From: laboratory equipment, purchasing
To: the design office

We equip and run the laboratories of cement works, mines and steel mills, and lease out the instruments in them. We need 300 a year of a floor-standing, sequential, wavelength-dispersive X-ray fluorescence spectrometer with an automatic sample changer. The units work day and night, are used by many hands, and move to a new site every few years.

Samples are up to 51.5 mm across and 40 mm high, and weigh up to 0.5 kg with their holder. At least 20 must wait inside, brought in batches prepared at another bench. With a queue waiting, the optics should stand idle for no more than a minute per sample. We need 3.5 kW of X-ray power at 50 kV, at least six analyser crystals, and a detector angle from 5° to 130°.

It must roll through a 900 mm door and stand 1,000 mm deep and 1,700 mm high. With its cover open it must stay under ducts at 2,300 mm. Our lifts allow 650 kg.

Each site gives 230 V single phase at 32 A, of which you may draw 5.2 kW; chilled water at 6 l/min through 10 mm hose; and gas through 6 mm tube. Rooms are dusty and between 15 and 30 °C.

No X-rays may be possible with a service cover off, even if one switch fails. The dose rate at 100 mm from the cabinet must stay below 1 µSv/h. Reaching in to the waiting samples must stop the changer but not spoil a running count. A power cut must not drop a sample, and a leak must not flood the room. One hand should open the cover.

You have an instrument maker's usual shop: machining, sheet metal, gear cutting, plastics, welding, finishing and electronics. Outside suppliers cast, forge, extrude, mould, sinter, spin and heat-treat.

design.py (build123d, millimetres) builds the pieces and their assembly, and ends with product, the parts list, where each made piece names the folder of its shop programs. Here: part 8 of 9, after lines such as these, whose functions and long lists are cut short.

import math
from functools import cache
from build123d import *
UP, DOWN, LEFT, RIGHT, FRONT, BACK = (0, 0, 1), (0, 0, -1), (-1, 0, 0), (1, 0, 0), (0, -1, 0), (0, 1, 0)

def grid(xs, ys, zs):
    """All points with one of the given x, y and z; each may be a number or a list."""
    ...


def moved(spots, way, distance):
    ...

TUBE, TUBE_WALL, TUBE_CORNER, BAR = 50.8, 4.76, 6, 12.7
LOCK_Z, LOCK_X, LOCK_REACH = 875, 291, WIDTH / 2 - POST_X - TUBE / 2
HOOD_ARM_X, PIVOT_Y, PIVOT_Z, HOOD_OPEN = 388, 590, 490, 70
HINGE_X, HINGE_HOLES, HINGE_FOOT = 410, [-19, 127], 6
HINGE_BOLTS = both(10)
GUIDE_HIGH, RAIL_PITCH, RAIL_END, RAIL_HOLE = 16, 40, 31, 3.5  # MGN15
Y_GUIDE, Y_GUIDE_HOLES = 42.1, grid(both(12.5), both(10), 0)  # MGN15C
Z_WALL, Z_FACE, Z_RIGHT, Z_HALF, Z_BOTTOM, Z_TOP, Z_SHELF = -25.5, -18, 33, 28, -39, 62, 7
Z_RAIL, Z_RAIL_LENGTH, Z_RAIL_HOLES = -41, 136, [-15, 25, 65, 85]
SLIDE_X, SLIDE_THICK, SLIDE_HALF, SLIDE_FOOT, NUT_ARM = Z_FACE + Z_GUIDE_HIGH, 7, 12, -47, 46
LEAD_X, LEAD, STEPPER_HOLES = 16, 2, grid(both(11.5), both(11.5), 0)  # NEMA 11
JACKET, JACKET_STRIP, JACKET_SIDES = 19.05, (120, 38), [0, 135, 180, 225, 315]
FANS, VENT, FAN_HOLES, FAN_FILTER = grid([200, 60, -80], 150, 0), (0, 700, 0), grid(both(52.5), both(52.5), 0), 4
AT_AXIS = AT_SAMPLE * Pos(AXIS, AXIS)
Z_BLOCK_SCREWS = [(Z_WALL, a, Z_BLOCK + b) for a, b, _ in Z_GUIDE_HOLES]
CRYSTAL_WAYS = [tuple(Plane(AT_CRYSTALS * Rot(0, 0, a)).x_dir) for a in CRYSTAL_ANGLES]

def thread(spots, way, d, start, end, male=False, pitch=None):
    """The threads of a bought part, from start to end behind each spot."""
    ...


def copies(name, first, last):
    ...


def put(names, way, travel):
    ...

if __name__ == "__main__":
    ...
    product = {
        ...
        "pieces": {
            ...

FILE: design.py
            "Buffer": {"bought": "polyurethane buffer 12 x 10 with M4 stud", "finish": "black rubber", "material": "steel", "grams": 2.5, "threads": thread([(0, 0, 0)], UP, 4, 0, 8, True)},
            "Cable clip": {"bought": "cable clamp for 9 mm, for an M3 screw", "finish": "black plastic", "material": "PA6", "grams": 1.5},
            "X belt": {"bought": "steel-corded toothed belt HTD 3M x 9", "finish": "black rubber", "material": "rubber CR"},
            "Back wall": {"folder": "back_wall", "material": "steel DC01", "finish": "#cfcbbd paint"},
            "Servo cover": {"folder": "servo_cover", "material": "mild steel S235", "finish": "#cfcbbd paint"},
            "Button screw M4x8": {"bought": "ISO7380 M4x8", "finish": "stainless steel"},
            "Belt post": {"folder": "belt_post", "material": "aluminium 6061-T6", "finish": "anodised aluminium"},
            "X carriage": {"folder": "x_carriage", "material": "aluminium 6061-T6", "finish": "anodised aluminium"},
            "Support": {"folder": "support", "material": "aluminium 6063-T6", "finish": "anodised aluminium"},
            "Button screw M5x20": {"bought": "ISO7380 M5x20", "finish": "stainless steel"},
            "Support cap": {"folder": "support_cap", "material": "aluminium 5052-H32", "finish": "anodised aluminium"},
            "Button screw M3x8": {"bought": "ISO7380 M3x8", "finish": "stainless steel"},
            "Cap screw M3x40": {"bought": "ISO4762 M3x40", "finish": "stainless steel"},
            "Y arm": {"folder": "y_arm", "material": "aluminium 6063-T6", "finish": "anodised aluminium"},
            "Y rail": {"bought": "linear ball guide MGN15C", "finish": "steel", "material": "steel", "grams": 692},
            "Y block": {"bought": "linear ball guide MGN15C", "finish": "steel", "material": "steel", "grams": 67, "threads": thread(moved(Y_GUIDE_HOLES, UP, GUIDE_HIGH), UP, 3, 0, 4)},
            "Y belt": {"bought": "steel-corded toothed belt HTD 3M x 9", "finish": "black rubber", "material": "rubber CR"},
            "Arm cap": {"folder": "arm_cap", "material": "acetal (POM)", "finish": "black plastic"},
            "Countersunk screw M3x10": {"bought": "ISO10642 M3x10", "finish": "blackened steel"},
            "Motor cover": {"folder": "motor_cover", "material": "steel DC01", "finish": "#cfcbbd paint"},
            "Cable trough": {"folder": "cable_trough", "material": "aluminium 5052-H32", "finish": "anodised aluminium"},
            "Cable tie": {"bought": "cable tie 3.6", "finish": "black plastic", "material": "PA6", "grams": 0.2, "flexible": True},
            "Lead clip": {"bought": "cable clamp for 7 mm, for an M3 screw", "finish": "black plastic", "material": "PA6", "grams": 1},
            "Flat cable clip": {"bought": "flat cable clamp 16 x 3, for an M3 screw", "finish": "black plastic", "material": "PA6", "grams": 1.2},
            "Y carriage": {"folder": "y_carriage", "material": "aluminium 6061-T6", "finish": "anodised aluminium"},
            "Z frame": {"folder": "z_frame", "material": "aluminium 6061-T6", "finish": "anodised aluminium"},
            "Z stepper": {"bought": "stepper motor NEMA 11, 24 V 1.5 A, 0.05 Nm, with encoder, self-locking lead screw Tr6 x 2 and nut", "finish": "black paint", "material": "steel", "grams": 110, "threads": thread(STEPPER_HOLES, DOWN, 2.5, 0, 4)},
            "Lead screw": {"bought": "stepper motor NEMA 11, 24 V 1.5 A, 0.05 Nm, with encoder, self-locking lead screw Tr6 x 2 and nut", "finish": "steel", "material": "steel", "grams": 30},
            "Cap screw M2.5x10": {"bought": "ISO4762 M2.5x10", "finish": "stainless steel"},
            "Z slide": {"folder": "z_slide", "material": "aluminium 6061-T6", "finish": "anodised aluminium"},
            "Dowel 3x14": {"bought": "ISO2338 3x14"},
            "Z rail": {"bought": "linear ball guide MGN9C", "finish": "steel", "material": "steel", "grams": 58, "threads": thread(grid(SLIDE_X, 0, Z_RAIL_HOLES), RIGHT, 3, 0, 6)},
            "Z block": {"bought": "linear ball guide MGN9C", "finish": "steel", "material": "steel", "grams": 19, "threads": thread([(Z_FACE, y, z) for _, y, z in Z_BLOCK_SCREWS], LEFT, 3, 0, 3)},
            "Countersunk screw M3x12": {"bought": "ISO10642 M3x12", "finish": "stainless steel"},
            "Lead nut": {"bought": "stepper motor NEMA 11, 24 V 1.5 A, 0.05 Nm, with encoder, self-locking lead screw Tr6 x 2 and nut", "finish": "black plastic", "material": "acetal (POM)", "grams": 2},
            "Z cover": {"folder": "z_cover", "material": "stainless steel 304", "finish": "stainless steel"},
            "Gripper housing": {"folder": "gripper_housing", "material": "aluminium 6061-T6", "finish": "#55585c paint"},
            "Gripper body": {"folder": "gripper_body", "material": "aluminium 6061-T6", "finish": "black paint"},
            "Gripper motor": {"bought": "DC gear motor 16 mm 24 V 3 W, 256:1, with encoder", "finish": "steel", "material": "steel", "grams": 62},
            "Gripper motor shaft": {"bought": "DC gear motor 16 mm 24 V 3 W, 256:1, with encoder", "finish": "steel", "material": "steel", "grams": 0.9},
            "Grip pinion": {"folder": "grip_pinion", "material": "brass C360", "finish": "brass"},
            "Rack": {"folder": "rack", "material": "brass C360", "finish": "brass"},
            "Gripper sole": {"folder": "gripper_sole", "material": "aluminium 6061-T6", "finish": "black paint"},
            "Countersunk screw M3x40": {"bought": "ISO10642 M3x40", "finish": "stainless steel"},
            "Lead sleeve": {"bought": "silicone cable sleeve 3.2 x 4.5", "finish": "black rubber", "material": "silicone"},
            "Probe": {"bought": "sprung sample probe with switch, M6", "finish": "steel", "material": "steel", "grams": 20, "threads": thread([(0, 0, 5)], UP, 6, 0, 5, True)},
            "Probe tip": {"bought": "sprung sample probe with switch, M6", "finish": "black rubber", "material": "rubber NBR", "grams": 4},
            "Jaw": {"folder": "jaw", "material": "aluminium 6061-T6", "finish": "anodised aluminium"},
            "Cap screw M3x25": {"bought": "ISO4762 M3x25", "finish": "stainless steel"},
            "Finger": {"folder": "finger", "material": "stainless steel 304", "finish": "#34373a paint"},
            "Button screw M3x10": {"bought": "ISO7380 M3x10", "finish": "stainless steel"},
            "Sill": {"folder": "sill", "material": "mild steel S235", "finish": "#8fa3b3 paint"},
            "Button screw M4x16": {"bought": "ISO7380 M4x16", "finish": "stainless steel"},
            "Canopy": {"folder": "canopy", "material": "steel DC01", "finish": "#9ea6ae paint"},
            "Deck lamp": {"bought": "LED panel lamp 24 V 6 W", "finish": "white plastic", "material": "PC", "grams": 180},
            "Warning lamp": {"bought": "LED tube lamp 24 V 9 W with current monitor", "finish": "#ffe066 plastic", "material": "PC", "grams": 420},
            "Lamp cover": {"folder": "lamp_cover", "material": "acrylic", "finish": "#ffb400 plastic"},
            "Strut": {"folder": "strut", "material": "mild steel S235", "finish": "#9db9cf paint"},
            "Button screw M4x12": {"bought": "ISO7380 M4x12", "finish": "stainless steel"},
            "Window": {"folder": "window", "material": "acrylic", "finish": "#a9d3ea clear"},
            "Window tape": {"bought": "clear double-sided acrylic foam tape 12.7 x 0.5, from the roll", "finish": "clear", "material": "foam", "grams": 7},
            "Roof": {"folder": "roof", "material": "steel DC01", "finish": "#9ea6ae paint"},
            "Tray": {"folder": "tray", "material": "aluminium 5052-H32", "finish": "anodised aluminium"},
            "Seat": {"folder": "seat", "material": "aluminium 6061-T6", "finish": "anodised aluminium"},
            "Cup": {"folder": "cup", "material": "stainless steel 303", "finish": "stainless steel"},
            "Carton": {"bought": "carton of sample films", "finish": "white paint", "material": "card", "grams": 90, "prop": True},
            "Hood": {"folder": "hood", "material": "acrylic", "finish": "#a9d3ea clear"},
            "Wing": {"folder": "wing", "material": "acrylic", "finish": "#a9d3ea clear"},
            "Handle": {"folder": "handle", "material": "ABS", "finish": "#8b8c8f paint"},
            "Insert M4": {"bought": "INSERT M4x6"},
            "Hood magnet": {"bought": "coded magnet for the safety switch", "finish": "black plastic", "material": "PA6", "grams": 2},
            "Hood bar": {"folder": "hood_bar", "material": "aluminium 6063-T6", "finish": "#8796a6 paint"},
            "Hood stay": {"folder": "hood_stay", "material": "mild steel S235", "finish": "#8796a6 paint"},
            "Countersunk screw M5x14": {"bought": "ISO10642 M5x14", "finish": "stainless steel"},
            "Left hinge case": {"bought": "counterbalance hinge with cam and spring, 19 Nm, and 5 Nm of friction", "finish": "steel", "material": "steel", "grams": 410},
            "Right hinge case": {"bought": "counterbalance hinge with cam and spring, 19 Nm, and 5 Nm of friction", "finish": "steel", "material": "steel", "grams": 410},
            "Hinge rotor": {"bought": "counterbalance hinge with cam and spring, 19 Nm, and 5 Nm of friction", "finish": "steel", "material": "steel", "grams": 49, "threads": thread(grid(HOOD_ARM_X + BAR / 2 - HINGE_X, HINGE_BOLTS, 0), LEFT, 5, 0, 8.5)},
            "Hood arm": {"folder": "hood_arm", "material": "aluminium 5052-H32", "finish": "#8796a6 paint"},
            "Cap screw M5x20": {"bought": "ISO4762 M5x20", "finish": "stainless steel"},
            "Knob screw": {"bought": "low-head screw M5 x 38 with plastic cap", "finish": "black plastic", "material": "steel", "grams": 9, "threads": thread([(0, 0, 0)], UP, 5, 15, 38, True)},
            "Left door": {"folder": "left_door", "material": "steel DC01", "finish": "#c9c6c2 paint"},
            "Right door": {"folder": "right_door", "material": "steel DC01", "finish": "#c9c6c2 paint"},
            "Side panel": {"folder": "side_panel", "material": "steel DC01", "finish": "#c9c6c2 paint"},
            "Rear panel": {"folder": "rear_panel", "material": "steel DC01", "finish": "#c9c6c2 paint"},
            "Fan": {"bought": "fan 120 mm 24 V 5 W", "finish": "black plastic", "material": "PBT-GF30", "grams": 170, "threads": thread(FAN_HOLES, UP, 4, 0, 25)},
            "Fan filter": {"bought": "fan filter 120 mm, frame with washable mat", "finish": "black plastic", "material": "PA6", "grams": 25},
            "Panel hook": {"bought": "square screw hook M4, with thread lock", "finish": "zinc steel", "material": "steel", "grams": 2.5, "threads": thread([(0, 0, 0)], UP, 4, 0, 6, True)},
            "Panel lock": {"bought": "captive panel screw M6 with sleeve", "finish": "chrome", "material": "steel", "grams": 20, "threads": thread([(0, 0, -LOCK_REACH)], UP, 6, 0, 8, True)},
        },
        "bodies": {
            "frame": [],
            "filter": [
                "Beam stop-1", *copies("Filter", 1, 4), "Filter motor shaft-1", "Filter clamp-1", *copies("Button screw M3x4", 1, 3), "Filter wheel-1",
                *copies("Filter cam", 1, 2), "Nut M3-1", "Set screw M3x4-1",
            ],
            "front stop guard": ["Beam stop switch ball-1"],
            "rear stop guard": ["Beam stop switch ball-2"],
            "two theta": [
                "Bearing 6902 outer ring-1", "Bearing 6903 outer ring-1", "Bearing 6907 inner ring-1", "Bearing 6908 inner ring-1",
                *copies("Countersunk screw M4x14", 1, 6), *copies("Cap screw M4x10", 1, 4), *copies("Dowel 3x10", 1, 4), "Counterweight-1", "Encoder ring-1", "Flow counter-1",
                "Lip seal 17x26x5-1", "Scintillation counter-1", "Button screw M3x6-19", "Distance ring 35-1", "Key-1", "Shaft nut M35-1", "Two theta arm-1",
                "Two theta sleeve-1", "Two theta wheel-1", "Lead clip-1", "Cap screw M3x8-38",
            ],
            "theta": [
                *copies("Bearing 6804 inner ring", 1, 2), "Bearing 6902 inner ring-1", "Bearing 6903 inner ring-1", *copies("Cap screw M3x10", 1, 3),
                *copies("Countersunk screw M4x14", 7, 10), "Drum axle-1", "Drum motor-1", "Encoder ring-2", "Set screw M3x4-2", "Button screw M3x6-20",
                "Distance ring 15-1", "Key-2", "Shaft nut M15-1", "Theta arm-1", "Theta shaft-1", "Theta wheel-1", "Distance sleeve 20-1", "Distance ring 20-1", "Shaft nut M20-1",
                "Pawl spacer-1", "Pawl washer-1", "Shoulder screw-1", "Spring post-1", "Pawl spring-1",
            ],

            "pawl": ["Pawl-1"],
            "crystal changer": [
                *copies("Bearing 6804 outer ring", 1, 2), *copies("Crystal", 1, 8), "Crystal drum-1", "Crystal index-1", *copies("Countersunk screw M3x8", 1, 3),
                "Drum motor shaft-1", "Set screw M3x5-1", "Drum cap-1", *copies("Crystal holder", 1, 8), *copies("Cap screw M3x10", 4, 22),
            ],
            "collimator changer": [
                *copies("Bearing 6804 outer ring", 3, 4), *copies("Collimator", 1, 3), "Collimator drum-1", "Collimator index-1",
                *copies("Countersunk screw M3x8", 4, 6), *copies("Cap screw M3x8", 3, 14), "Drum motor shaft-2", "Set screw M3x5-2", "Drum cap-2",
                *copies("Cap screw M3x10", 26, 28),
            ],
            "collimator detent": ["Detent ball-1"],
            "two theta worm": [*copies("Bearing 6900 inner ring", 1, 2), "Set screw M3x4-4", "Worm-1", "Worm servo shaft-1"],
            "theta worm": [*copies("Bearing 6900 inner ring", 3, 4), "Set screw M3x4-5", "Worm-2", "Worm servo shaft-2"],
            "turret": [
                *copies("Bearing 6813 outer ring", 1, 2), "Bearing 6902 inner ring-2", "Bearing 6903 inner ring-2", *copies("Cap screw M3x8", 23, 26), "Carrier-1",
                *copies("Countersunk screw M4x18", 1, 4), *copies("Cell feedthrough", 1, 2), "Dowel 3x12-1", "Dowel 5x16-9", "Shaft nut M15-2",
                *copies("Spinner motor", 1, 2), "Turret servo shaft-1", "Turret shaft-1",
            ],
            "front spinner": ["Bearing 6813 inner ring-1", "Spinner sleeve-1"],
            "front pinion": ["Spinner motor shaft-1", "Spinner pinion-1"],
            "rear spinner": ["Bearing 6813 inner ring-2", "Spinner sleeve-2"],
            "rear pinion": ["Spinner motor shaft-2", "Spinner pinion-2"],
            "lift": ["Countersunk screw M4x12-1", "Lift rod-1", "Plunger-1"],
            "lid": [
                *copies("Countersunk screw M4x20", 1, 2), "Lid-1", "Lid barrel-1", "O-ring 73x3-1", "Pulley-1", "Seal pad-1", "Seal plate-1", "Set screw M3x5-3",
                *copies("Shoulder screw", 2, 3), "Lid vane-1", *copies("Countersunk screw M3x10", 1, 2),
            ],
            "outer lid guard": ["Lid switch ball-1"],
            "inner lid guard": ["Lid switch ball-2"],
            "lid pulley": ["Lid motor shaft-1", "Pulley-2", "Set screw M3x4-6"],
            "x pulley": ["Gantry servo shaft-1", "Pulley-3", "Set screw M3x4-7"],
            "x idler": ["Idler-1"],
            "x": [
                "Arm cap-1", "Belt clamp-1", "Belt post-1", *copies("Buffer", 3, 4), *copies("Button screw M3x6", 21, 22), *copies("Button screw M3x8", 1, 2),
                *copies("Button screw M5x20", 1, 4), *copies("Cap screw M3x10", 49, 52), *copies("Cap screw M3x10", 55, 56), *copies("Cap screw M3x12", 25, 47), *copies("Cap screw M3x40", 1, 2),
                *copies("Cap screw M4x12", 15, 18), *copies("Countersunk screw M3x10", 3, 4), "Countersunk screw M4x50-2", "Gantry servo-2", "Idler axle-2",
                "Motor cover-1", "Cable clip-4", "Cap screw M3x8-34", "Nut M3-6", "Cable trough-1", "Cable tie-1", *copies("Button screw M3x6", 23, 25),
                "Sensor-4", "Support-1", "Support cap-1", *copies("X block", 1, 2), "X carriage-1", "Y arm-1", "Y belt-1", "Y rail-1", *copies("End stop", 3, 4),
                *copies("Countersunk screw M4x12", 6, 9), "Sensor-3", *copies("Cap screw M3x10", 53, 54), "Flat cable clip-2", "Cap screw M3x8-39",
            ],
            "y pulley": ["Gantry servo shaft-2", "Pulley-4", "Set screw M3x4-8"],
            "y idler": ["Idler-2"],
            "y": [
                "Belt clamp-2", "Belt post-2", *copies("Button screw M3x6", 26, 29), *copies("Cap screw M2.5x10", 1, 4), *copies("Cap screw M3x10", 61, 64),
                *copies("Cap screw M3x12", 48, 51), *copies("Cap screw M3x40", 3, 4), *copies("Cap screw M4x16", 7, 8), "Flat cable clip-1", "Cap screw M3x8-35",
                "Grommet-2", "Grommet-3", "Sensor-5", *copies("Cap screw M3x10", 57, 58), "Y block-1", "Y carriage-1", "Z block-1", "Z cover-1", "Z frame-1",
                "Z stepper-1",
            ],
            "z screw": ["Lead screw-1"],
            "z": [
                *copies("Cap screw M3x10", 59, 60), *copies("Cap screw M3x8", 36, 37), *copies("Cap screw M4x12", 13, 14), *copies("Countersunk screw M3x12", 1, 4),
                *copies("Countersunk screw M3x40", 1, 4), "Gripper body-1", "Gripper housing-1", "Gripper motor-1", "Gripper sole-1", "Grommet-4", "Lead nut-1",
                "Lead sleeve-1", "Probe-1", "Probe tip-1", *copies("Dowel 3x14", 1, 2), "Z rail-1", "Z slide-1",
            ],
            "grip pinion": ["Grip pinion-1", "Gripper motor shaft-1"],
            "grip": [*copies("Button screw M3x10", 1, 4), *copies("Cap screw M3x25", 1, 2), *copies("Finger", 1, 2), *copies("Dowel 3x10", 5, 8), "Jaw-1", "Rack-1"],
            "left jaw": [*copies("Button screw M3x10", 5, 8), *copies("Cap screw M3x25", 3, 4), *copies("Finger", 3, 4), *copies("Dowel 3x10", 9, 12), "Jaw-2", "Rack-2"],
            "hood": [
                *copies("Button screw M4x12", 5, 8), *copies("Cap screw M5x20", 1, 4), "Handle-1", *copies("Hinge rotor", 1, 2), "Hood-1", *copies("Hood arm", 1, 2),
                "Hood bar-1", *copies("Hood stay", 1, 2), *copies("Countersunk screw M5x14", 1, 4), *copies("Button screw M4x12", 9, 12), "Hood magnet-1",
                *copies("Insert M4", 1, 4), *copies("Knob screw", 1, 4), *copies("Wing", 1, 2),
            ],
        },
        "joins": [
            *[[c, "Plinth-1", "weld"] for c in [*copies("Foot boss", 1, 8), *copies("Post", 1, 4)]], ["Side rail-1", "Post-1", "weld"],
            ["Side rail-1", "Post-2", "weld"], ["Side rail-2", "Post-3", "weld"], ["Side rail-2", "Post-4", "weld"], ["Bearer-1", "Side rail-1", "weld"],
            ["Bearer-1", "Side rail-2", "weld"], ["Bearer-2", "Side rail-1", "weld"], ["Bearer-2", "Side rail-2", "weld"], ["Back rail-1", "Post-2", "weld"],
            ["Back rail-1", "Post-4", "weld"], ["Back rail-2", "Post-2", "weld"], ["Back rail-2", "Post-4", "weld"], ["Deck rail-1", "Post-1", "weld"],
            ["Deck rail-1", "Post-2", "weld"], ["Deck rail-2", "Post-3", "weld"], ["Deck rail-2", "Post-4", "weld"], ["Front rail-1", "Post-1", "weld"],
            ["Front rail-1", "Post-3", "weld"], *[[c, "Board plate-1", "press"] for c in copies("Stand-off", 1, 16)], ["Lip seal 40x52x7-1", "Hub-1", "press"],
            ["Lip seal 17x26x5-1", "Two theta sleeve-1", "press"], *[[f"Crystal-{k}", f"Crystal holder-{k}", "glue"] for k in range(1, 9)],
            ["Encoder ring-1", "Two theta wheel-1", "glue"], ["Encoder ring-2", "Theta wheel-1", "glue"],
            ["Lip seal 20x28x5-1", "Turret base-1", "press"], ["Lip seal 10x18x4-1", "Turret base-1", "press"], ["Spinner pinion-1", "Spinner motor shaft-1", "glue"],
            ["Spinner pinion-2", "Spinner motor shaft-2", "glue"], ["Column rib-1", "Column-1", "glue"], ["Column rib-2", "Column-1", "glue"],
            *[[c, "Console board-1", "solder"] for c in [*copies("Display", 1, 2), "Light bar-1"]], ["Fascia-1", "Console-1", "glue"],
            *[[c, "Deck-1", "weld"] for c in [*copies("Weld nut", 1, 4), "Earth tab-1"]], ["Edge bush 28-3", "Deck-1", "press"], ["Grommet-1", "Deck-1", "press"],
            ["Port plate-1", "Bed-1", "glue"], ["Seal pad-1", "Lid-1", "glue"], ["O-ring 73x3-1", "Seal plate-1", "press"],
            ["Plain bush-1", "Left hinge block-1", "press"], ["Plain bush-2", "Right hinge block-1", "press"], ["Edge bush 28-4", "Right cheek-1", "press"],
            ["Edge bush 28-5", "Right cheek-1", "press"], ["Grommet-2", "Z frame-1", "press"], ["Grommet-4", "Gripper housing-1", "press"],
            ["Grip pinion-1", "Gripper motor shaft-1", "glue"], ["Lead sleeve-1", "Gripper body-1", "press"], ["Edge bush 14-1", "Canopy-1", "press"],
            ["Edge bush 14-2", "Canopy-1", "press"], *[[f"Window tape-{k}", f"{name}-{k}", "glue"] for k in (1, 2) for name in ("Sill", "Strut", "Window")],
            ["Tray-1", "Bed-1", "rests"], *[[c, "Tray-1", "glue"] for c in copies("Seat", 1, 8)], ["Tray-2", "Bed-1", "rests"],
            *[[c, "Tray-2", "glue"] for c in copies("Seat", 9, 16)], ["Tray-3", "Bed-1", "rests"], *[[c, "Tray-3", "glue"] for c in copies("Seat", 17, 24)],
            ["Cup-1", "Seat-17", "rests"], ["Cup-2", "Seat-18", "rests"], ["Cup-3", "Seat-19", "rests"], ["Cup-4", "Seat-20", "rests"], ["Cup-5", "Seat-21", "rests"],
            ["Cup-6", "Seat-22", "rests"], ["Cup-7", "Seat-23", "rests"], ["Cup-8", "Seat-24", "rests"],
            *[[c, "Shelf-1", "rests"] for c in [*copies("Cup", 9, 12), *copies("Carton", 1, 3)]], ["Wing-1", "Hood-1", "glue"], ["Wing-2", "Hood-1", "glue"],
            *[[c, "Handle-1", "press"] for c in copies("Insert M4", 1, 4)], ["Hood magnet-1", "Handle-1", "glue"], ["Earth tab-2", "Left door-1", "weld"],
            ["Earth tab-3", "Right door-1", "weld"], ["Earth tab-4", "Side panel-1", "weld"], ["Earth tab-5", "Side panel-2", "weld"],
            ["Earth tab-6", "Rear panel-1", "weld"], ["Bearing 6907 inner ring-1", "Two theta sleeve-1", "press"], ["Bearing 6907 outer ring-1", "Hub-1", "press"],
            ["Bearing 6908 inner ring-1", "Two theta sleeve-1", "press"], ["Bearing 6908 outer ring-1", "Hub-1", "glue"],
            ["Bearing 6902 inner ring-1", "Theta shaft-1", "press"], ["Bearing 6902 outer ring-1", "Two theta sleeve-1", "press"],
            ["Bearing 6903 inner ring-1", "Theta shaft-1", "press"], ["Bearing 6903 outer ring-1", "Two theta sleeve-1", "glue"],
            ["Bearing 6804 outer ring-1", "Crystal drum-1", "press"], ["Bearing 6804 outer ring-2", "Crystal drum-1", "press"],
            ["Bearing 6804 outer ring-3", "Collimator drum-1", "press"], ["Bearing 6804 outer ring-4", "Collimator drum-1", "press"],
            ["Bearing 6900 inner ring-1", "Worm-1", "press"], ["Bearing 6900 outer ring-1", "Worm bracket-1", "press"],
            ["Bearing 6900 inner ring-2", "Worm-1", "press"], ["Bearing 6900 outer ring-2", "Worm bracket-1", "press"],
            ["Bearing 6900 inner ring-3", "Worm-2", "press"], ["Bearing 6900 outer ring-3", "Worm bracket-1", "press"],
            ["Bearing 6900 inner ring-4", "Worm-2", "press"], ["Bearing 6900 outer ring-4", "Worm bracket-1", "press"],
            ["Bearing 6902 inner ring-2", "Turret shaft-1", "press"], ["Bearing 6902 outer ring-2", "Turret housing-1", "press"],
            ["Bearing 6903 inner ring-2", "Turret shaft-1", "press"], ["Bearing 6903 outer ring-2", "Turret housing-1", "press"],
            ["Bearing 6813 inner ring-1", "Spinner sleeve-1", "glue"], ["Bearing 6813 outer ring-1", "Carrier-1", "glue"],
            ["Bearing 6813 inner ring-2", "Spinner sleeve-2", "glue"], ["Bearing 6813 outer ring-2", "Carrier-1", "glue"],
            ["Dowel 3x12-1", "Turret shaft-1", "press"], ["Dowel 3x12-1", "Turret servo shaft-1", "press"], ["Dowel 5x16-9", "Carrier-1", "press"],
            ["Air seal-1", "Turret base-1", "glue"], ["Air seal-2", "Dome cover-1", "glue"], *[[c, "Chamber-1", "press"] for c in [*copies("Dowel 5x16", 1, 2), *copies("Dowel 5x16", 7, 8)]],
            *[[c, "Goniometer plate-1", "press"] for c in copies("Dowel 5x16", 3, 6)], ["Key-1", "Two theta sleeve-1", "press"], ["Key-2", "Theta shaft-1", "press"],
            ["Grommet-3", "Z frame-1", "press"], *[[c, "Z slide-1", "press"] for c in copies("Dowel 3x14", 1, 2)],
            *[["Drip tray-1", c, "weld"] for c in [*copies("Drip tray end", 1, 2), *copies("Weld stud", 1, 8)]], ["Leak sensor-1", "Drip tray-1", "glue"],
            *[[c, "Board plate-1", "press"] for c in [*copies("Edge strip", 1, 5), "Edge bush 28-1"]], ["Hood stay-1", "Wing-1", "glue"],
            ["Hood stay-2", "Wing-2", "glue"], ["Cable tie-1", "Cable trough-1", "tie"], ["Leak sensor-2", "Plinth-1", "glue"],
            *[[c, "Filter wheel-1", "press"] for c in copies("Filter cam", 1, 2)], *[[c, "Two theta arm-1", "press"] for c in copies("Dowel 3x10", 1, 4)],
            *[[c, "Jaw-1", "press"] for c in copies("Dowel 3x10", 5, 8)], *[[c, "Jaw-2", "press"] for c in copies("Dowel 3x10", 9, 12)],
            *[[c, "Chamber cover-1", "press"] for c in [*copies("Dowel 8x50", 1, 2), "O-ring 301x3-1"]], *[[c, "Dome-1", "press"] for c in copies("Dowel 8x50", 3, 4)],
            *[[c, "Chamber cover-1", "glue"] for c in ["Heater-1", "Front jacket-1"]], *[[c, "Goniometer plate-1", "glue"] for c in [*copies("Heater", 2, 4), "Back jacket-1"]],
            ["Hatch jacket-1", "Hatch-1", "glue"], *[[c, "Chamber-1", "glue"] for c in copies("Jacket strip", 1, 10)], ["Edge bush 28-2", "Drive cover-1", "press"],
        ],
        "order": [
            {"group": "electrics", "steps": [
                {"put": ["Board plate-1"]}, put(["Earth stud-5"], FRONT, 12), put(copies("Stand-off", 1, 16), FRONT, 20), put(copies("Drive board", 1, 4), BACK, 10),
                put(copies("Button screw M3x6", 1, 16), BACK, 11), put(["Controller-1"], BACK, 10), put(["Pulse analyser-1"], BACK, 10),
                put(["Power supply-1"], BACK, 10), put(["Breaker-1"], BACK, 10), put(copies("Contactor", 1, 2), BACK, 10), put(["Mains filter-1"], BACK, 10),
                put(["Safety relay-1"], BACK, 10), put(["Branch breaker-1"], BACK, 10), put(copies("Cap screw M4x6", 1, 18), BACK, 11),
                put(copies("Edge strip", 1, 5), BACK, 10), put(["Edge bush 28-1"], BACK, 10), put(copies("Mains gland", 2, 4), FRONT, 15),
                put(copies("Lock nut M20", 5, 7), BACK, 15),
            ]},
            {"group": "water", "steps": [
                {"put": ["Drip tray-1"]}, put(["Drip tray end-1"], BACK, 10), put(["Drip tray end-2"], FRONT, 10), put(copies("Weld stud", 1, 8), UP, 50),
                put(["Leak sensor-1"], UP, 50), put(["Water tank-1"], UP, 50), put(["Pump stand-1"], UP, 50), put(["Heat exchanger-1"], UP, 50),
                put(["Resin cartridge-1"], UP, 50), put(copies("Nut M5", 1, 8), UP, 220), put(["Water pump-1"], UP, 170), put(copies("Cap screw M5x8", 11, 12), UP, 170),
            ]},
            {"group": "filter wheel", "steps": [
                {"put": ["Filter wheel-1"]}, put(copies("Filter cam", 1, 2), (0.5, 0.0, -0.866), 10),
                put(copies("Filter", 1, 4), (-0.5, 0.0, 0.866), 10), put(["Beam stop-1"], (-0.5, 0.0, 0.866), 10),
                put(["Filter clamp-1"], (-0.5, 0.0, 0.866), 10), put(copies("Button screw M3x4", 1, 3), (-0.5, 0.0, 0.866), 10),
            ]},
            {"group": "filter drive", "steps": [
                {"put": ["Filter motor-1", "Filter motor shaft-1"]}, {"put": ["O-ring 5.5x1.5-1"], "in_place": "opened"},
            ]},
            {"group": "tube", "steps": [
                {"put": ["X-ray tube-1"]}, {"put": ["O-ring 27x2-1"], "in_place": "opened"},
            ]},
            {"group": "hub", "steps": [
                {"put": ["Hub-1"]}, {"put": ["O-ring 73x2-1"], "in_place": "opened"}, put(["Lip seal 40x52x7-1"], FRONT, 45),
                put(["Bearing 6907 inner ring-1", "Bearing 6907 outer ring-1"], BACK, 20),
            ]},
            {"group": "sleeve", "steps": [
                {"put": ["Two theta sleeve-1"]}, put(["Bearing 6908 inner ring-1", "Bearing 6908 outer ring-1"], BACK, 100),
                put(["Lip seal 17x26x5-1"], FRONT, 30), put(["Bearing 6902 inner ring-1", "Bearing 6902 outer ring-1"], BACK, 15),
            ]},
            {"group": "theta shaft", "steps": [{"put": ["Theta shaft-1"]}, put(["Bearing 6903 inner ring-1", "Bearing 6903 outer ring-1"], BACK, 155)]},
            {"group": "detector arm", "steps": [
                {"put": ["Two theta arm-1"]}, put(copies("Dowel 3x10", 1, 4), FRONT, 10), put(["Counterweight-1"], FRONT, 10), put(copies("Countersunk screw M4x14", 1, 2), FRONT, 19),
                put(["@sleeve"], BACK, 10), put(copies("Countersunk screw M4x14", 3, 6), FRONT, 19), put(["Lead clip-1"], FRONT, 10), put(["Cap screw M3x8-38"], FRONT, 13),
            ]},
            *[{"group": f"crystal {k}", "steps": [{"put": [f"Crystal holder-{k}"]}, put([f"Crystal-{k}"], way, 5)]} for k, way in enumerate(CRYSTAL_WAYS, 1)],
            {"group": "crystal drum", "steps": [
                {"put": ["Crystal drum-1"]}, put(["Bearing 6804 inner ring-1", "Bearing 6804 outer ring-1"], BACK, 25),
                put(["Distance sleeve 20-1"], FRONT, 50), put(["Bearing 6804 inner ring-2", "Bearing 6804 outer ring-2"], FRONT, 25), put(["Crystal index-1"], BACK, 10),
                put(copies("Countersunk screw M3x8", 1, 3), BACK, 13), *[put([f"@crystal {k}"], way, 5) for k, way in enumerate(CRYSTAL_WAYS, 1)],
                *[put(copies("Cap screw M3x10", 7, 22)[2 * k : 2 * k + 2], way, 15) for k, way in enumerate(CRYSTAL_WAYS)],
            ]},
            {"group": "collimator drum", "steps": [
                {"put": ["Collimator drum-1"]}, put(["Bearing 6804 inner ring-3", "Bearing 6804 outer ring-3"], (0.7071, 0.0, 0.7071), 25),
                put(["Distance sleeve 20-2"], (-0.7071, 0.0, -0.7071), 50),
                put(["Bearing 6804 inner ring-4", "Bearing 6804 outer ring-4"], (-0.7071, 0.0, -0.7071), 25), put(["Collimator index-1"], (0.7071, 0.0, 0.7071), 10),
                put(copies("Countersunk screw M3x8", 4, 6), (0.7071, 0.0, 0.7071), 13), put(["Collimator-1"], (0.3536, -0.866, -0.3536), 10),
                put(copies("Cap screw M3x8", 3, 6), (0.3536, -0.866, -0.3536), 13), put(["Collimator-2"], (-0.7071, 0.0, 0.7071), 10),
                put(copies("Cap screw M3x8", 7, 10), (-0.7071, 0.0, 0.7071), 13), put(["Collimator-3"], (0.3536, 0.866, -0.3536), 10),
                put(copies("Cap screw M3x8", 11, 14), (0.3536, 0.866, -0.3536), 13),
            ]},
            {"group": "collimators", "steps": [
                {"put": ["Collimator bracket-1"]}, put(["Mask-1"], (0.7071, 0.0, 0.7071), 5), put(copies("Button screw M3x6", 17, 18), (0.7071, 0.0, 0.7071), 11),
                put(["Detent-1", "Detent ball-1"], (-0.7071, 0.0, -0.7071), 20), put(["Drum axle-2"], (-0.7071, 0.0, -0.7071), 10),
                put(copies("Cap screw M3x10", 23, 25), (-0.7071, 0.0, -0.7071), 15), put(["Drum motor-2", "Drum motor shaft-2"], (-0.7071, 0.0, -0.7071), 60),
                put(["Set screw M3x4-3"], (0.3536, -0.866, -0.3536), 9), put(["@collimator drum"], (-0.7071, 0.0, -0.7071), 75),
                put(["Distance ring 20-2"], (-0.7071, 0.0, -0.7071), 25), put(["Shaft nut M20-2"], (-0.7071, 0.0, -0.7071), 25), put(["Drum cap-2"], (-0.7071, 0.0, -0.7071), 15),
                put(["Set screw M3x5-2"], (0.7071, 0.0, -0.7071), 10), put(copies("Cap screw M3x10", 26, 28), (-0.7071, 0.0, -0.7071), 15),
            ]},
            {"group": "worms", "steps": [
                {"put": ["Worm bracket-1"]}, put(["Worm shield-1"], BACK, 120), put(copies("Cap screw M3x10", 29, 30), BACK, 120),
                put(["Worm-1"], RIGHT, 120), put(["Bearing 6900 inner ring-1", "Bearing 6900 outer ring-1"], LEFT, 20),
                put(["Bearing 6900 inner ring-2", "Bearing 6900 outer ring-2"], RIGHT, 20), put(["Worm servo-1", "Worm servo shaft-1"], RIGHT, 35),
                put(copies("Cap screw M3x12", 1, 4), RIGHT, 17), put(["Set screw M3x4-4"], UP, 9), put(["Worm-2"], RIGHT, 120),
                put(["Bearing 6900 inner ring-3", "Bearing 6900 outer ring-3"], LEFT, 20), put(["Bearing 6900 inner ring-4", "Bearing 6900 outer ring-4"], RIGHT, 20),
                put(["Worm servo-2", "Worm servo shaft-2"], RIGHT, 35), put(copies("Cap screw M3x12", 5, 8), RIGHT, 17), put(["Set screw M3x4-5"], UP, 9),
                put(["Retainer-1"], LEFT, 15), put(copies("Cap screw M4x10", 5, 6), LEFT, 15), put(copies("Reel", 1, 2), DOWN, 10),
                put(copies("Cap screw M3x8", 15, 18), DOWN, 13),
            ]},
            {"group": "read heads", "steps": [
                {"put": ["Head bracket-1"]}, put(copies("Read head", 1, 2), DOWN, 10), put(copies("Cap screw M3x8", 19, 22), UP, 13),
            ]},
            {"group": "goniometer", "steps": [
                {"put": ["Goniometer plate-1"]}, put(["@hub"], BACK, 30), put(copies("Cap screw M6x20", 1, 4), BACK, 30), put(copies("Heater", 2, 4), BACK, 10),
                put(["Temperature sensor-1"], BACK, 15), put(["@detector arm"], FRONT, 105),
                put(["@theta shaft"], FRONT, 165), put(["Theta arm-1"], FRONT, 15), put(copies("Countersunk screw M4x14", 7, 10), FRONT, 19),
                put(["Pawl spacer-1"], FRONT, 10), put(["Pawl-1"], FRONT, 10), put(["Pawl washer-1"], FRONT, 10), put(["Shoulder screw-1"], FRONT, 20),
                put(["Spring post-1"], FRONT, 15), put(["Pawl spring-1"], FRONT, 15), put(["Drum axle-1"], FRONT, 20), put(copies("Cap screw M3x10", 1, 3), FRONT, 15),
                put(["Drum motor-1", "Drum motor shaft-1"], FRONT, 60), put(["Set screw M3x4-2"], (0.9659, 0.0, -0.2588), 9),
                put(["@crystal drum"], FRONT, 75), put(["Distance ring 20-1"], FRONT, 25), put(["Shaft nut M20-1"], FRONT, 25), put(["Drum cap-1"], FRONT, 15),
                put(["Set screw M3x5-1"], CRYSTAL_WAYS[0], 10), put(copies("Cap screw M3x10", 4, 6), FRONT, 15), put(["Flow counter-1"], FRONT, 100),
                put(["Scintillation counter-1"], FRONT, 100), put(copies("Cap screw M4x10", 1, 4), FRONT, 100),
                put(["@collimators"], FRONT, 110), put(copies("Cap screw M5x16", 5, 6), FRONT, 21), put(copies("Dowel 5x16", 3, 4), FRONT, 25),
                put(["Distance ring 35-1"], BACK, 85), put(["Key-1"], RIGHT, 10), put(["Two theta wheel-1"], BACK, 80), put(["Shaft nut M35-1"], BACK, 60),
                put(["Button screw M3x6-19"], UP, 11), put(["Encoder ring-1"], BACK, 70), put(["Distance ring 15-1"], BACK, 50), put(["Key-2"], RIGHT, 10),
                put(["Theta wheel-1"], BACK, 35), put(["Shaft nut M15-1"], BACK, 15), put(["Button screw M3x6-20"], UP, 11), put(["Encoder ring-2"], BACK, 70),
                put(["@worms"], DOWN, 30), put(copies("Dowel 5x16", 5, 6), BACK, 25), put(copies("Cap screw M6x22", 1, 2), BACK, 27), put(["@read heads"], UP, 40),
                put(copies("Cap screw M4x10", 7, 8), BACK, 15), put(["Vacuum valve-1"], BACK, 25), put(copies("Cap screw M5x16", 7, 8), BACK, 21),
                put(["Gas feedthrough-1"], BACK, 20), put(["Chamber feedthrough-1"], BACK, 20),
            ]},
            {"group": "chamber cover", "steps": [
                {"put": ["Chamber cover-1"]}, put(copies("Dowel 8x50", 1, 2), FRONT, 20), put(copies("Hatch switch", 1, 2), BACK, 25), put(["O-ring 301x3-1"], FRONT, 45),
                put(["Heater-1"], FRONT, 10), put(["Front jacket-1"], FRONT, 45),
            ]},
            {"group": "hatch", "steps": [
                {"put": ["Hatch-1"]}, put(copies("Hatch handle", 1, 2), FRONT, 10), put(copies("Cap screw M5x16", 9, 12), FRONT, 65), put(["Hatch jacket-1"], FRONT, 60),
            ]},
            {"group": "drive cover", "steps": [
                {"put": ["Drive cover-1"]}, put(["Edge bush 28-2"], BACK, 10),
            ]},
            {"group": "optics", "steps": [
                {"put": ["Chamber-1"]}, put(["Chamber foot-1"], DOWN, 15), put(copies("Countersunk screw M8x25", 1, 4), DOWN, 30),
                put(copies("Dowel 5x16", 1, 2), BACK, 15), put(copies("Dowel 5x16", 7, 8), UP, 15), put(["@filter wheel"], UP, 60),
                put(["@filter drive"], (0.5, 0.0, -0.866), 70), put(copies("Cap screw M3x8", 1, 2), (0.5, 0.0, -0.866), 13), put(["Nut M3-1"], (-0.5, 0.0, 0.866), 10),
                {"put": ["Set screw M3x4-1"], "path": [(-10.4, 0, -6), (0, -70, 0)]}, put(["Beam stop switch-1", "Beam stop switch ball-1"], (0.5, 0.0, -0.866), 65),
                put(["Beam stop switch-2", "Beam stop switch ball-2"], (0.5, 0.0, -0.866), 65), put(["@tube"], (0.5, 0.0, -0.866), 120),
                put(copies("Cap screw M5x16", 1, 4), (0.5, 0.0, -0.866), 21), put(["Chamber seal-1"], BACK, 10), put(["@goniometer"], BACK, 130),
                put(copies("Cap screw M6x30", 1, 11), BACK, 35), put(["Chamber seal-2"], FRONT, 10), put(["@chamber cover"], FRONT, 45),
                put(copies("Cap screw M6x30", 12, 22), FRONT, 55), put(["@hatch"], FRONT, 45), put(copies("Cap screw M6x22", 3, 8), FRONT, 35),
                *[put(copies("Jacket strip", 2 * k + 1, 2 * k + 2), tuple(Plane(AT_AXIS * Rot(0, 0, a)).x_dir), 30) for k, a in enumerate(JACKET_SIDES)],
            ]},
            {"group": "turret bearings", "steps": [
                {"put": ["Turret housing-1"]}, put(["Bearing 6903 inner ring-2", "Bearing 6903 outer ring-2"], UP, 20),
            ]},
            {"group": "carrier", "steps": [
                {"put": ["Carrier-1"]}, put(["Dowel 5x16-9"], DOWN, 20), put(copies("Cell feedthrough", 1, 2), RIGHT, 20),
                put(["Bearing 6813 inner ring-1", "Bearing 6813 outer ring-1"], DOWN, 25), put(["Spinner sleeve-1"], DOWN, 30),
                put(["Spinner motor-1", "Spinner motor shaft-1"], UP, 60), put(copies("Cap screw M3x8", 23, 24), UP, 45), put(["Spinner pinion-1"], DOWN, 20),
                put(["Bearing 6813 inner ring-2", "Bearing 6813 outer ring-2"], DOWN, 25), put(["Spinner sleeve-2"], DOWN, 30),
                put(["Spinner motor-2", "Spinner motor shaft-2"], UP, 60), put(copies("Cap screw M3x8", 25, 26), UP, 45), put(["Spinner pinion-2"], DOWN, 20),
            ]},
            {"group": "turret", "steps": [
                {"put": ["Turret base-1"]}, put(["Air seal-1"], UP, 30), put(["Lip seal 20x28x5-1"], DOWN, 15), put(["Lip seal 10x18x4-1"], DOWN, 15),
                put(["@turret bearings"], DOWN, 10), put(copies("Cap screw M4x50", 1, 3), DOWN, 95), put(["Turret shaft-1"], UP, 105),
                put(["Bearing 6902 inner ring-2", "Bearing 6902 outer ring-2"], DOWN, 45),
                put(["Shaft nut M15-2"], DOWN, 35), put(["Turret servo-1", "Turret servo shaft-1"], DOWN, 30), put(copies("Cap screw M3x10", 31, 34), DOWN, 15),
                put(["Dowel 3x12-1"], RIGHT, 40), put(["@carrier"], UP, 25), put(copies("Countersunk screw M4x18", 1, 4), UP, 60),
                put(["Lift actuator-1", "Lift rod-1"], DOWN, 160), put(copies("Cap screw M3x10", 35, 38), DOWN, 15), put(["Lock valve-1"], DOWN, 15),
                put(copies("Cap screw M4x12", 1, 2), DOWN, 17), put(["Plunger-1"], UP, 10), put(["Countersunk screw M4x12-1"], UP, 17),
                put(["O-ring 327x3-1"], UP, 140), put(["Dome-1"], UP, 135), put(copies("Cap screw M6x60", 1, 9), UP, 70), put(copies("Dowel 8x50", 3, 4), UP, 25),
                put(copies("Dome switch", 1, 2), DOWN, 85),
            ]},
            {"group": "dome cover", "steps": [
                {"put": ["Dome cover-1"]}, put(["Air seal-2"], DOWN, 30), put(["Dome feedthrough-1"], UP, 20), put(["Helium coupling-1"], UP, 20),
                put(["O-ring 69x3-1"], UP, 10), put(["Neck-1"], UP, 10), put(copies("Cap screw M4x16", 1, 4), UP, 21), put(["Switch bracket-1"], UP, 10),
                put(copies("Cap screw M4x10", 9, 10), UP, 40), put(["Lid switch-1", "Lid switch ball-1"], BACK, 20), put(["Lid switch-2", "Lid switch ball-2"], BACK, 20),
                put(copies("Lock nut M8", 1, 2), FRONT, 15), put(copies("Dome handle", 1, 2), UP, 10), put(copies("Cap screw M5x16", 13, 16), UP, 45),
            ]},
            {"group": "column", "steps": [
                {"put": ["Column-1"]}, put(copies("Column rib", 1, 2), BACK, 55),
            ]},
            {"group": "display", "steps": [
                {"put": ["Console board-1"]}, put(copies("Display", 1, 2), (0.0, -0.4067, 0.9135), 10), put(["Light bar-1"], (0.0, -0.4067, 0.9135), 10),
            ]},
            {"group": "console", "steps": [
                {"put": ["Console-1"]}, put(copies("Countersunk screw M3x16", 1, 4), (0.0, -0.4067, 0.9135), 21),
                put(copies("Spacer", 1, 4), (0.0, 0.4067, -0.9135), 20), put(["@display"], (0.0, 0.4067, -0.9135), 15),
                put(copies("Nut M3", 2, 5), (0.0, 0.4067, -0.9135), 10), put(["Fascia-1"], (0.0, -0.4067, 0.9135), 10),
                put(["On button-1"], (0.0, -0.4067, 0.9135), 30), put(["Off button-1"], (0.0, -0.4067, 0.9135), 30), put(["Key switch-1"], (0.0, -0.4067, 0.9135), 30),
                put(copies("Switch nut", 1, 3), (0.0, 0.4067, -0.9135), 20),
            ]},
            {"group": "left hinge block", "steps": [
                {"put": ["Left hinge block-1"]}, put(["Plain bush-1"], RIGHT, 40),
            ]},
            {"group": "right hinge block", "steps": [
                {"put": ["Right hinge block-1"]}, put(["Plain bush-2"], LEFT, 40),
            ]},
            {"group": "lid", "steps": [
                {"put": ["Lid-1"]}, put(["Seal pad-1"], FRONT, 10), put(["Seal plate-1"], FRONT, 15), put(copies("Shoulder screw", 2, 3), BACK, 25),
                put(["O-ring 73x3-1"], FRONT, 10), put(["Lid barrel-1"], FRONT, 15), put(copies("Countersunk screw M4x20", 1, 2), BACK, 25),
                put(["Pulley-1"], RIGHT, 40), put(["Set screw M3x5-3"], BACK, 10), put(["@left hinge block"], LEFT, 40), put(["@right hinge block"], RIGHT, 40),
                put(["Lid vane-1"], DOWN, 15), put(copies("Countersunk screw M3x10", 1, 2), DOWN, 20),
            ]},
            {"group": "deck", "steps": [
                {"put": ["Deck-1"]}, put(copies("Weld nut", 1, 4), DOWN, 8), put(["Earth tab-1"], DOWN, 15), put(["Edge bush 28-3"], UP, 10),
                put(["Grommet-1"], UP, 10), put(["Hood switch-1"], UP, 10), put(copies("Cap screw M3x10", 39, 40), UP, 15), put(["Bed-1"], UP, 10),
                put(copies("Button screw M4x6", 1, 7), UP, 11), put(copies("Tray pin", 1, 6), UP, 10), put(copies("Small tray pin", 1, 4), UP, 10),
                put(["Port plate-1"], UP, 10), put(["@lid"], UP, 10), put(["Lid motor bracket-1"], DOWN, 45), put(copies("Cap screw M4x16", 5, 6), DOWN, 21),
                put(copies("Cap screw M4x12", 3, 4), DOWN, 17), put(["Lid motor-1", "Lid motor shaft-1"], RIGHT, 30),
                put(copies("Cap screw M3x8", 27, 30), LEFT, 13), put(["Pulley-2"], LEFT, 25), put(["Set screw M3x4-6"], DOWN, 9),
                {"put": ["Lid belt-1"], "in_place": "wound"},
            ]},
            *[{"group": f"end stop {k}", "steps": [{"put": [f"End stop-{k}"]}, put([f"Buffer-{k}"], way, 15)]} for k, way in enumerate((RIGHT, LEFT, FRONT, BACK), 1)],
            {"group": "x axis", "steps": [
                {"put": ["X beam-1"]}, put(["Pulley-3"], FRONT, 40), put(["Gantry servo-1", "Gantry servo shaft-1"], DOWN, 45),
                put(copies("Cap screw M3x10", 41, 44), DOWN, 15), put(["Set screw M3x4-7"], FRONT, 9), put(["Idler-1", "Idler axle-1"], DOWN, 55),
                put(["Countersunk screw M4x50-1"], DOWN, 55), put(["X rail-1", *copies("X block", 1, 2)], FRONT, 10),
                put(copies("Cap screw M3x12", 13, 24), FRONT, 17),
                put(copies("Cap screw M3x12", 9, 12), FRONT, 17) | {"aside": {"X block-1": [300, 0, 0], "X block-2": [300, 0, 0]}},
                put(["@end stop 1"], FRONT, 20), put(["@end stop 2"], FRONT, 20), put(copies("Countersunk screw M4x12", 2, 5), FRONT, 17),
                put(["Sensor-1"], FRONT, 10), put(copies("Cap screw M3x10", 45, 46), FRONT, 15), put(["Sensor-2"], DOWN, 10), put(copies("Cap screw M3x10", 47, 48), DOWN, 15),
                put(copies("Cable clip", 1, 3), DOWN, 10), put(copies("Cap screw M3x8", 31, 33), DOWN, 13), put(["Belt clamp-1"], FRONT, 25),
                {"put": ["X belt-1"], "in_place": "wound"},
            ]},
            {"group": "cantilever", "steps": [
                {"put": ["X carriage-1"]}, put(["Support-1"], FRONT, 10), put(copies("Button screw M5x20", 1, 4), BACK, 25), put(["Support cap-1"], FRONT, 10),
                put(copies("Button screw M3x8", 1, 2), FRONT, 13),
            ]},
            {"group": "z slide", "steps": [
                {"put": ["Z slide-1"]}, put(["Dowel 3x14-1"], LEFT, 15), put(["Dowel 3x14-2"], FRONT, 15), put(["Z rail-1", "Z block-1"], LEFT, 10),
                put(copies("Countersunk screw M3x12", 1, 4), RIGHT, 17), put(["Lead nut-1"], UP, 15), put(copies("Cap screw M3x10", 59, 60), UP, 15),
            ]},
            {"group": "z axis", "steps": [
                {"put": ["Z frame-1"]}, put(["Grommet-2"], LEFT, 10), put(["Grommet-3"], UP, 10), put(["Sensor-5"], DOWN, 10),
                put(copies("Cap screw M3x10", 57, 58), DOWN, 15), put(["Z stepper-1", "Lead screw-1"], UP, 135), put(copies("Cap screw M2.5x10", 1, 4), DOWN, 15),
                put(["@z slide"], DOWN, 140), put(copies("Cap screw M3x10", 61, 64), LEFT, 15),
            ]},
            {"group": "gripper", "steps": [
                {"put": ["Gripper body-1"]}, put(["Gripper motor-1", "Gripper motor shaft-1"], UP, 40), put(copies("Cap screw M3x8", 36, 37), UP, 13),
                put(["Grip pinion-1"], DOWN, 20), put(["Rack-1"], DOWN, 20), put(["Rack-2"], DOWN, 20), put(["Gripper sole-1"], DOWN, 10),
            ]},
            {"group": "right jaw", "steps": [
                {"put": ["Jaw-1"]}, put(copies("Dowel 3x10", 5, 6), BACK, 12), put(copies("Dowel 3x10", 7, 8), FRONT, 12),
            ]},
            {"group": "left jaw", "steps": [
                {"put": ["Jaw-2"]}, put(copies("Dowel 3x10", 9, 10), FRONT, 12), put(copies("Dowel 3x10", 11, 12), BACK, 12),
            ]},
            {"group": "motor cover", "steps": [
                {"put": ["Motor cover-1"]}, put(["Cable clip-4"], BACK, 10), put(["Cap screw M3x8-34"], BACK, 13), put(["Nut M3-6"], FRONT, 10),
            ]},
            {"group": "y axis", "steps": [
                {"put": ["Y arm-1"]}, put(["Pulley-4"], DOWN, 40), put(["Gantry servo-2", "Gantry servo shaft-2"], RIGHT, 45),
                put(copies("Cap screw M3x10", 49, 52), RIGHT, 15), put(["Set screw M3x4-8"], DOWN, 9), put(["Idler-2", "Idler axle-2"], RIGHT, 55),
                put(["Countersunk screw M4x50-2"], RIGHT, 55), put(["Y rail-1", "Y block-1"], DOWN, 10), put(copies("Cap screw M3x12", 37, 47), DOWN, 17),
                put(copies("Cap screw M3x12", 33, 36), DOWN, 17) | {"aside": {"Y block-1": [0, -300, 0]}}, put(["@end stop 3"], DOWN, 20), put(["@end stop 4"], DOWN, 20),
                put(copies("Countersunk screw M4x12", 6, 9), DOWN, 17), put(["Sensor-3"], DOWN, 10), put(copies("Cap screw M3x10", 53, 54), DOWN, 15),
                put(["Sensor-4"], DOWN, 10), put(copies("Cap screw M3x10", 55, 56), DOWN, 15), put(["Belt clamp-2"], DOWN, 25),
                {"put": ["Y belt-1"], "in_place": "wound"}, put(["Arm cap-1"], FRONT, 15), put(copies("Countersunk screw M3x10", 3, 4), FRONT, 15),
                put(["Cable trough-1"], RIGHT, 10), put(copies("Button screw M3x6", 23, 25), RIGHT, 11), {"put": ["Cable tie-1"], "in_place": "tied"},
                put(["Flat cable clip-2"], RIGHT, 10), put(["Cap screw M3x8-39"], RIGHT, 13),
                put(["@motor cover"], DOWN, 50), put(copies("Button screw M3x6", 21, 22), RIGHT, 11), put(["Belt post-2"], DOWN, 20), put(["Y carriage-1"], DOWN, 35),
                put(copies("Cap screw M3x12", 48, 51), DOWN, 17), put(copies("Cap screw M3x40", 3, 4), DOWN, 45), put(["@z axis"], RIGHT, 30),
                put(copies("Cap screw M4x16", 7, 8), RIGHT, 21), put(["Flat cable clip-1"], UP, 10), put(["Cap screw M3x8-35"], UP, 13),
                put(["Z cover-1"], RIGHT, 70), put(copies("Button screw M3x6", 26, 27), BACK, 11), put(copies("Button screw M3x6", 28, 29), FRONT, 11),
                put(["Gripper housing-1"], DOWN, 30), put(["Grommet-4"], UP, 8), put(copies("Cap screw M4x12", 13, 14), DOWN, 17), put(["@gripper"], DOWN, 40),
                put(copies("Countersunk screw M3x40", 1, 4), DOWN, 45), put(["Lead sleeve-1"], DOWN, 40), put(["Probe-1", "Probe tip-1"], DOWN, 15),
                put(["@right jaw"], DOWN, 15), put(copies("Cap screw M3x25", 1, 2), DOWN, 30), put(["Finger-1"], BACK, 10),
                put(copies("Button screw M3x10", 1, 2), BACK, 15), put(["Finger-2"], FRONT, 10), put(copies("Button screw M3x10", 3, 4), FRONT, 15),
                put(["@left jaw"], DOWN, 15), put(copies("Cap screw M3x25", 3, 4), DOWN, 30), put(["Finger-3"], FRONT, 10),
                put(copies("Button screw M3x10", 5, 6), FRONT, 15), put(["Finger-4"], BACK, 10), put(copies("Button screw M3x10", 7, 8), BACK, 15),
            ]},
            {"group": "canopy", "steps": [
                {"put": ["Canopy-1"]}, put(["Deck lamp-1"], DOWN, 15), put(copies("Cap screw M4x6", 19, 20), DOWN, 11), put(["Warning lamp-1"], UP, 15),
                put(copies("Cap screw M4x6", 21, 22), UP, 11), put(["Lamp cover-1"], UP, 15), put(copies("Button screw M4x6", 10, 11), UP, 11),
                put(copies("Edge bush 14", 1, 2), UP, 10), put(["Strut-1"], LEFT, 30), put(copies("Button screw M4x12", 1, 2), RIGHT, 17), put(["Strut-2"], RIGHT, 30),
                put(copies("Button screw M4x12", 3, 4), LEFT, 17),
            ]},
            {"group": "tray 1", "steps": [
                {"put": ["Tray-1"]}, put(copies("Seat", 1, 8), UP, 10),
            ]},
            {"group": "tray 2", "steps": [
                {"put": ["Tray-2"]}, put(copies("Seat", 9, 16), UP, 10),
            ]},
            {"group": "tray 3", "steps": [
                {"put": ["Tray-3"]}, put(copies("Seat", 17, 24), UP, 10),
            ]},
            {"group": "handle", "steps": [
                {"put": ["Handle-1"]}, put(copies("Insert M4", 1, 4), BACK, 10), put(["Hood magnet-1"], BACK, 10),
            ]},
            {"group": "left arm", "steps": [
                {"put": ["Hood arm-1"]}, put(["Hinge rotor-1", "Left hinge case-1"], LEFT, 20), put(copies("Cap screw M5x20", 1, 2), RIGHT, 25),
            ]},
            {"group": "right arm", "steps": [
                {"put": ["Hood arm-2"]}, put(["Hinge rotor-2", "Right hinge case-1"], RIGHT, 20), put(copies("Cap screw M5x20", 3, 4), LEFT, 25),
            ]},
            {"group": "hood bar", "steps": [
                {"put": ["Hood bar-1"]}, put(["Hood stay-1"], LEFT, 10), put(["Hood stay-2"], RIGHT, 10), put(copies("Countersunk screw M5x14", 1, 2), LEFT, 19),
                put(copies("Countersunk screw M5x14", 3, 4), RIGHT, 19),
            ]},
            {"group": "hood", "steps": [
                {"put": ["Hood-1"]}, put(["Wing-1"], LEFT, 20), put(["Wing-2"], RIGHT, 20), put(["@handle"], FRONT, 60),
                put(copies("Button screw M4x12", 5, 8), BACK, 17), put(["@hood bar"], BACK, 140), put(copies("Button screw M4x12", 9, 10), LEFT, 17),
                put(copies("Button screw M4x12", 11, 12), RIGHT, 17), put(["@left arm"], DOWN, 15), put(["@right arm"], DOWN, 15),
                put(copies("Knob screw", 1, 4), UP, 45),
            ]},
            {"group": "left door", "steps": [
                {"put": ["Left door-1"]}, put(["Earth tab-2"], BACK, 15),
            ]},
            {"group": "right door", "steps": [
                {"put": ["Right door-1"]}, put(["Earth tab-3"], BACK, 15),
            ]},
            {"group": "left panel", "steps": [
                {"put": ["Side panel-1"]}, put(["Earth tab-4"], RIGHT, 15),
            ]},
            {"group": "right panel", "steps": [
                {"put": ["Side panel-2"]}, put(["Earth tab-5"], LEFT, 15),
            ]},
            {"group": "rear panel", "steps": [
                {"put": ["Rear panel-1"]}, put(["Earth tab-6"], FRONT, 15), put(copies("Fan filter", 1, 3), FRONT, 30), put(copies("Fan", 1, 3), FRONT, 35),
                put(copies("Button screw M4x12", 13, 24), BACK, 17),
            ]},
            {"put": ["Plinth-1"]}, put(copies("Foot boss", 1, 8), DOWN, 100), put(copies("Post", 1, 4), UP, 10), put(copies("Side rail", 1, 2), UP, 615),
            put(copies("Bearer", 1, 2), UP, 65), put(copies("Back rail", 1, 2), BACK, 65), put(copies("Deck rail", 1, 2), UP, 65), put(["Front rail-1"], FRONT, 65),
            put(copies("Panel hook", 1, 2), FRONT, 15), put(copies("Panel hook", 3, 4), BACK, 15), put(copies("Panel hook", 5, 6), LEFT, 15),
            put(copies("Panel hook", 7, 8), RIGHT, 15), put(copies("Foot", 1, 4), DOWN, 30), put(copies("Castor", 1, 4), DOWN, 30), put(["@water"], BACK, 750), put(["Generator-1"], BACK, 450),
            put(copies("Cap screw M5x8", 1, 4), UP, 13), put(["Vacuum pump-1"], FRONT, 320), put(copies("Cap screw M5x8", 5, 8), UP, 13),
            put(copies("Cap screw M5x8", 9, 10), UP, 60), put(["Drain coupling-1"], DOWN, 30), put(["Lock nut M25-1"], UP, 60), put(["Leak sensor-2"], UP, 20),
            {"put": ["Gas unit-1"], "path": [[0, 0, 5], [-520, 0, 0]]}, {"put": copies("Cap screw M5x8", 13, 14), "path": [[0, 0, 160], [0, 30, 0], [-560, 0, 0]]},
            {"put": copies("Earth stud", 1, 2), "path": [[0, 0, 30], [0, 150, 0]]}, {"put": copies("Earth stud", 3, 4), "path": [[0, 0, 30], [0, -150, 0]]},
            put(["Service panel-1"], UP, 20), {"put": copies("Cap screw M5x10", 1, 2), "path": [[0, 0, 135], [0, 100, 0]]},
            put(["Mains gland-1"], BACK, 20), put(["Network socket-1"], BACK, 20), put(copies("Water coupling", 1, 2), BACK, 25),
            put(copies("Gas coupling", 1, 4), BACK, 20), {"put": copies("Lock nut M20", 1, 4), "path": [[0, -20, 0], [0, 0, 85], [0, 100, 0]]},
            {"put": copies("Lock nut M12", 1, 4), "path": [[0, -20, 0], [0, 0, 85], [0, 100, 0]]},
            {"put": ["Water valve-1", "Check valve-1"], "path": [[0, -15, 0], [0, 0, 45], [0, 150, 0]]}, put(["@electrics"], FRONT, 90),
            put(copies("Button screw M5x8", 1, 6), FRONT, 13), put(copies("Shim", 1, 4), UP, 10), put(["@optics"], UP, 600), put(copies("Wide washer", 1, 4), UP, 10),
            put(copies("Cap screw M6x25", 1, 4), UP, 30), {"put": ["Back jacket-1"], "path": [[0, 140, 0], [0, 0, 600]]},
            {"put": ["@drive cover"], "path": [[0, 130, 0], [0, 0, 600]]}, put(copies("Button screw M4x8", 1, 3), BACK, 13), put(["Window seal-1"], UP, 10), put(["@turret"], UP, 330), put(copies("Cap screw M6x80", 1, 3), UP, 90),
            put(["O-ring 327x3-2"], UP, 80), put(["@dome cover"], UP, 80), put(copies("Cap screw M6x30", 23, 28), UP, 35), put(["@column"], FRONT, 90),
            {"put": copies("Cap screw M5x16", 17, 18), "path": [[0, 0, 21], [-280, 0, 0], [0, -120, 0]]},
            {"put": copies("Cap screw M5x16", 19, 20), "path": [[0, 0, -21], [-280, 0, 0], [0, -120, 0]]}, put(["@console"], UP, 35),
            put(copies("Button screw M5x10", 1, 2), UP, 15), put(["@deck"], UP, 80), put(["Deck strip-1"], UP, 10), put(["Deck strip-2"], UP, 15),
            put(copies("Button screw M6x10", 1, 6), UP, 15), put(["Left cheek-1"], UP, 10), put(["Right cheek-1"], UP, 10),
            put(copies("Edge bush 28", 4, 5), LEFT, 10), {"put": copies("Cap screw M5x8", 15, 16), "path": [[0, 0, 13], [-40, 0, 0]]},
            {"put": copies("Cap screw M5x8", 17, 18), "path": [[0, 0, 13], [40, 0, 0]]}, put(["Shelf-1"], UP, 20), put(copies("Button screw M4x6", 8, 9), UP, 11),
            put(["@x axis"], FRONT, 300), put(copies("Cap screw M4x12", 5, 8), LEFT, 17), put(copies("Cap screw M4x12", 9, 12), RIGHT, 17),
            put(["Back wall-1"], BACK, 285), put(copies("Button screw M4x8", 6, 13), BACK, 13), put(["Servo cover-1"], FRONT, 285),
            put(copies("Button screw M4x8", 4, 5), BACK, 13), put(["Belt post-1"], FRONT, 255), put(["@cantilever"], FRONT, 30),
            put(copies("Cap screw M3x12", 25, 32), FRONT, 17), put(copies("Cap screw M3x40", 1, 2), FRONT, 45),
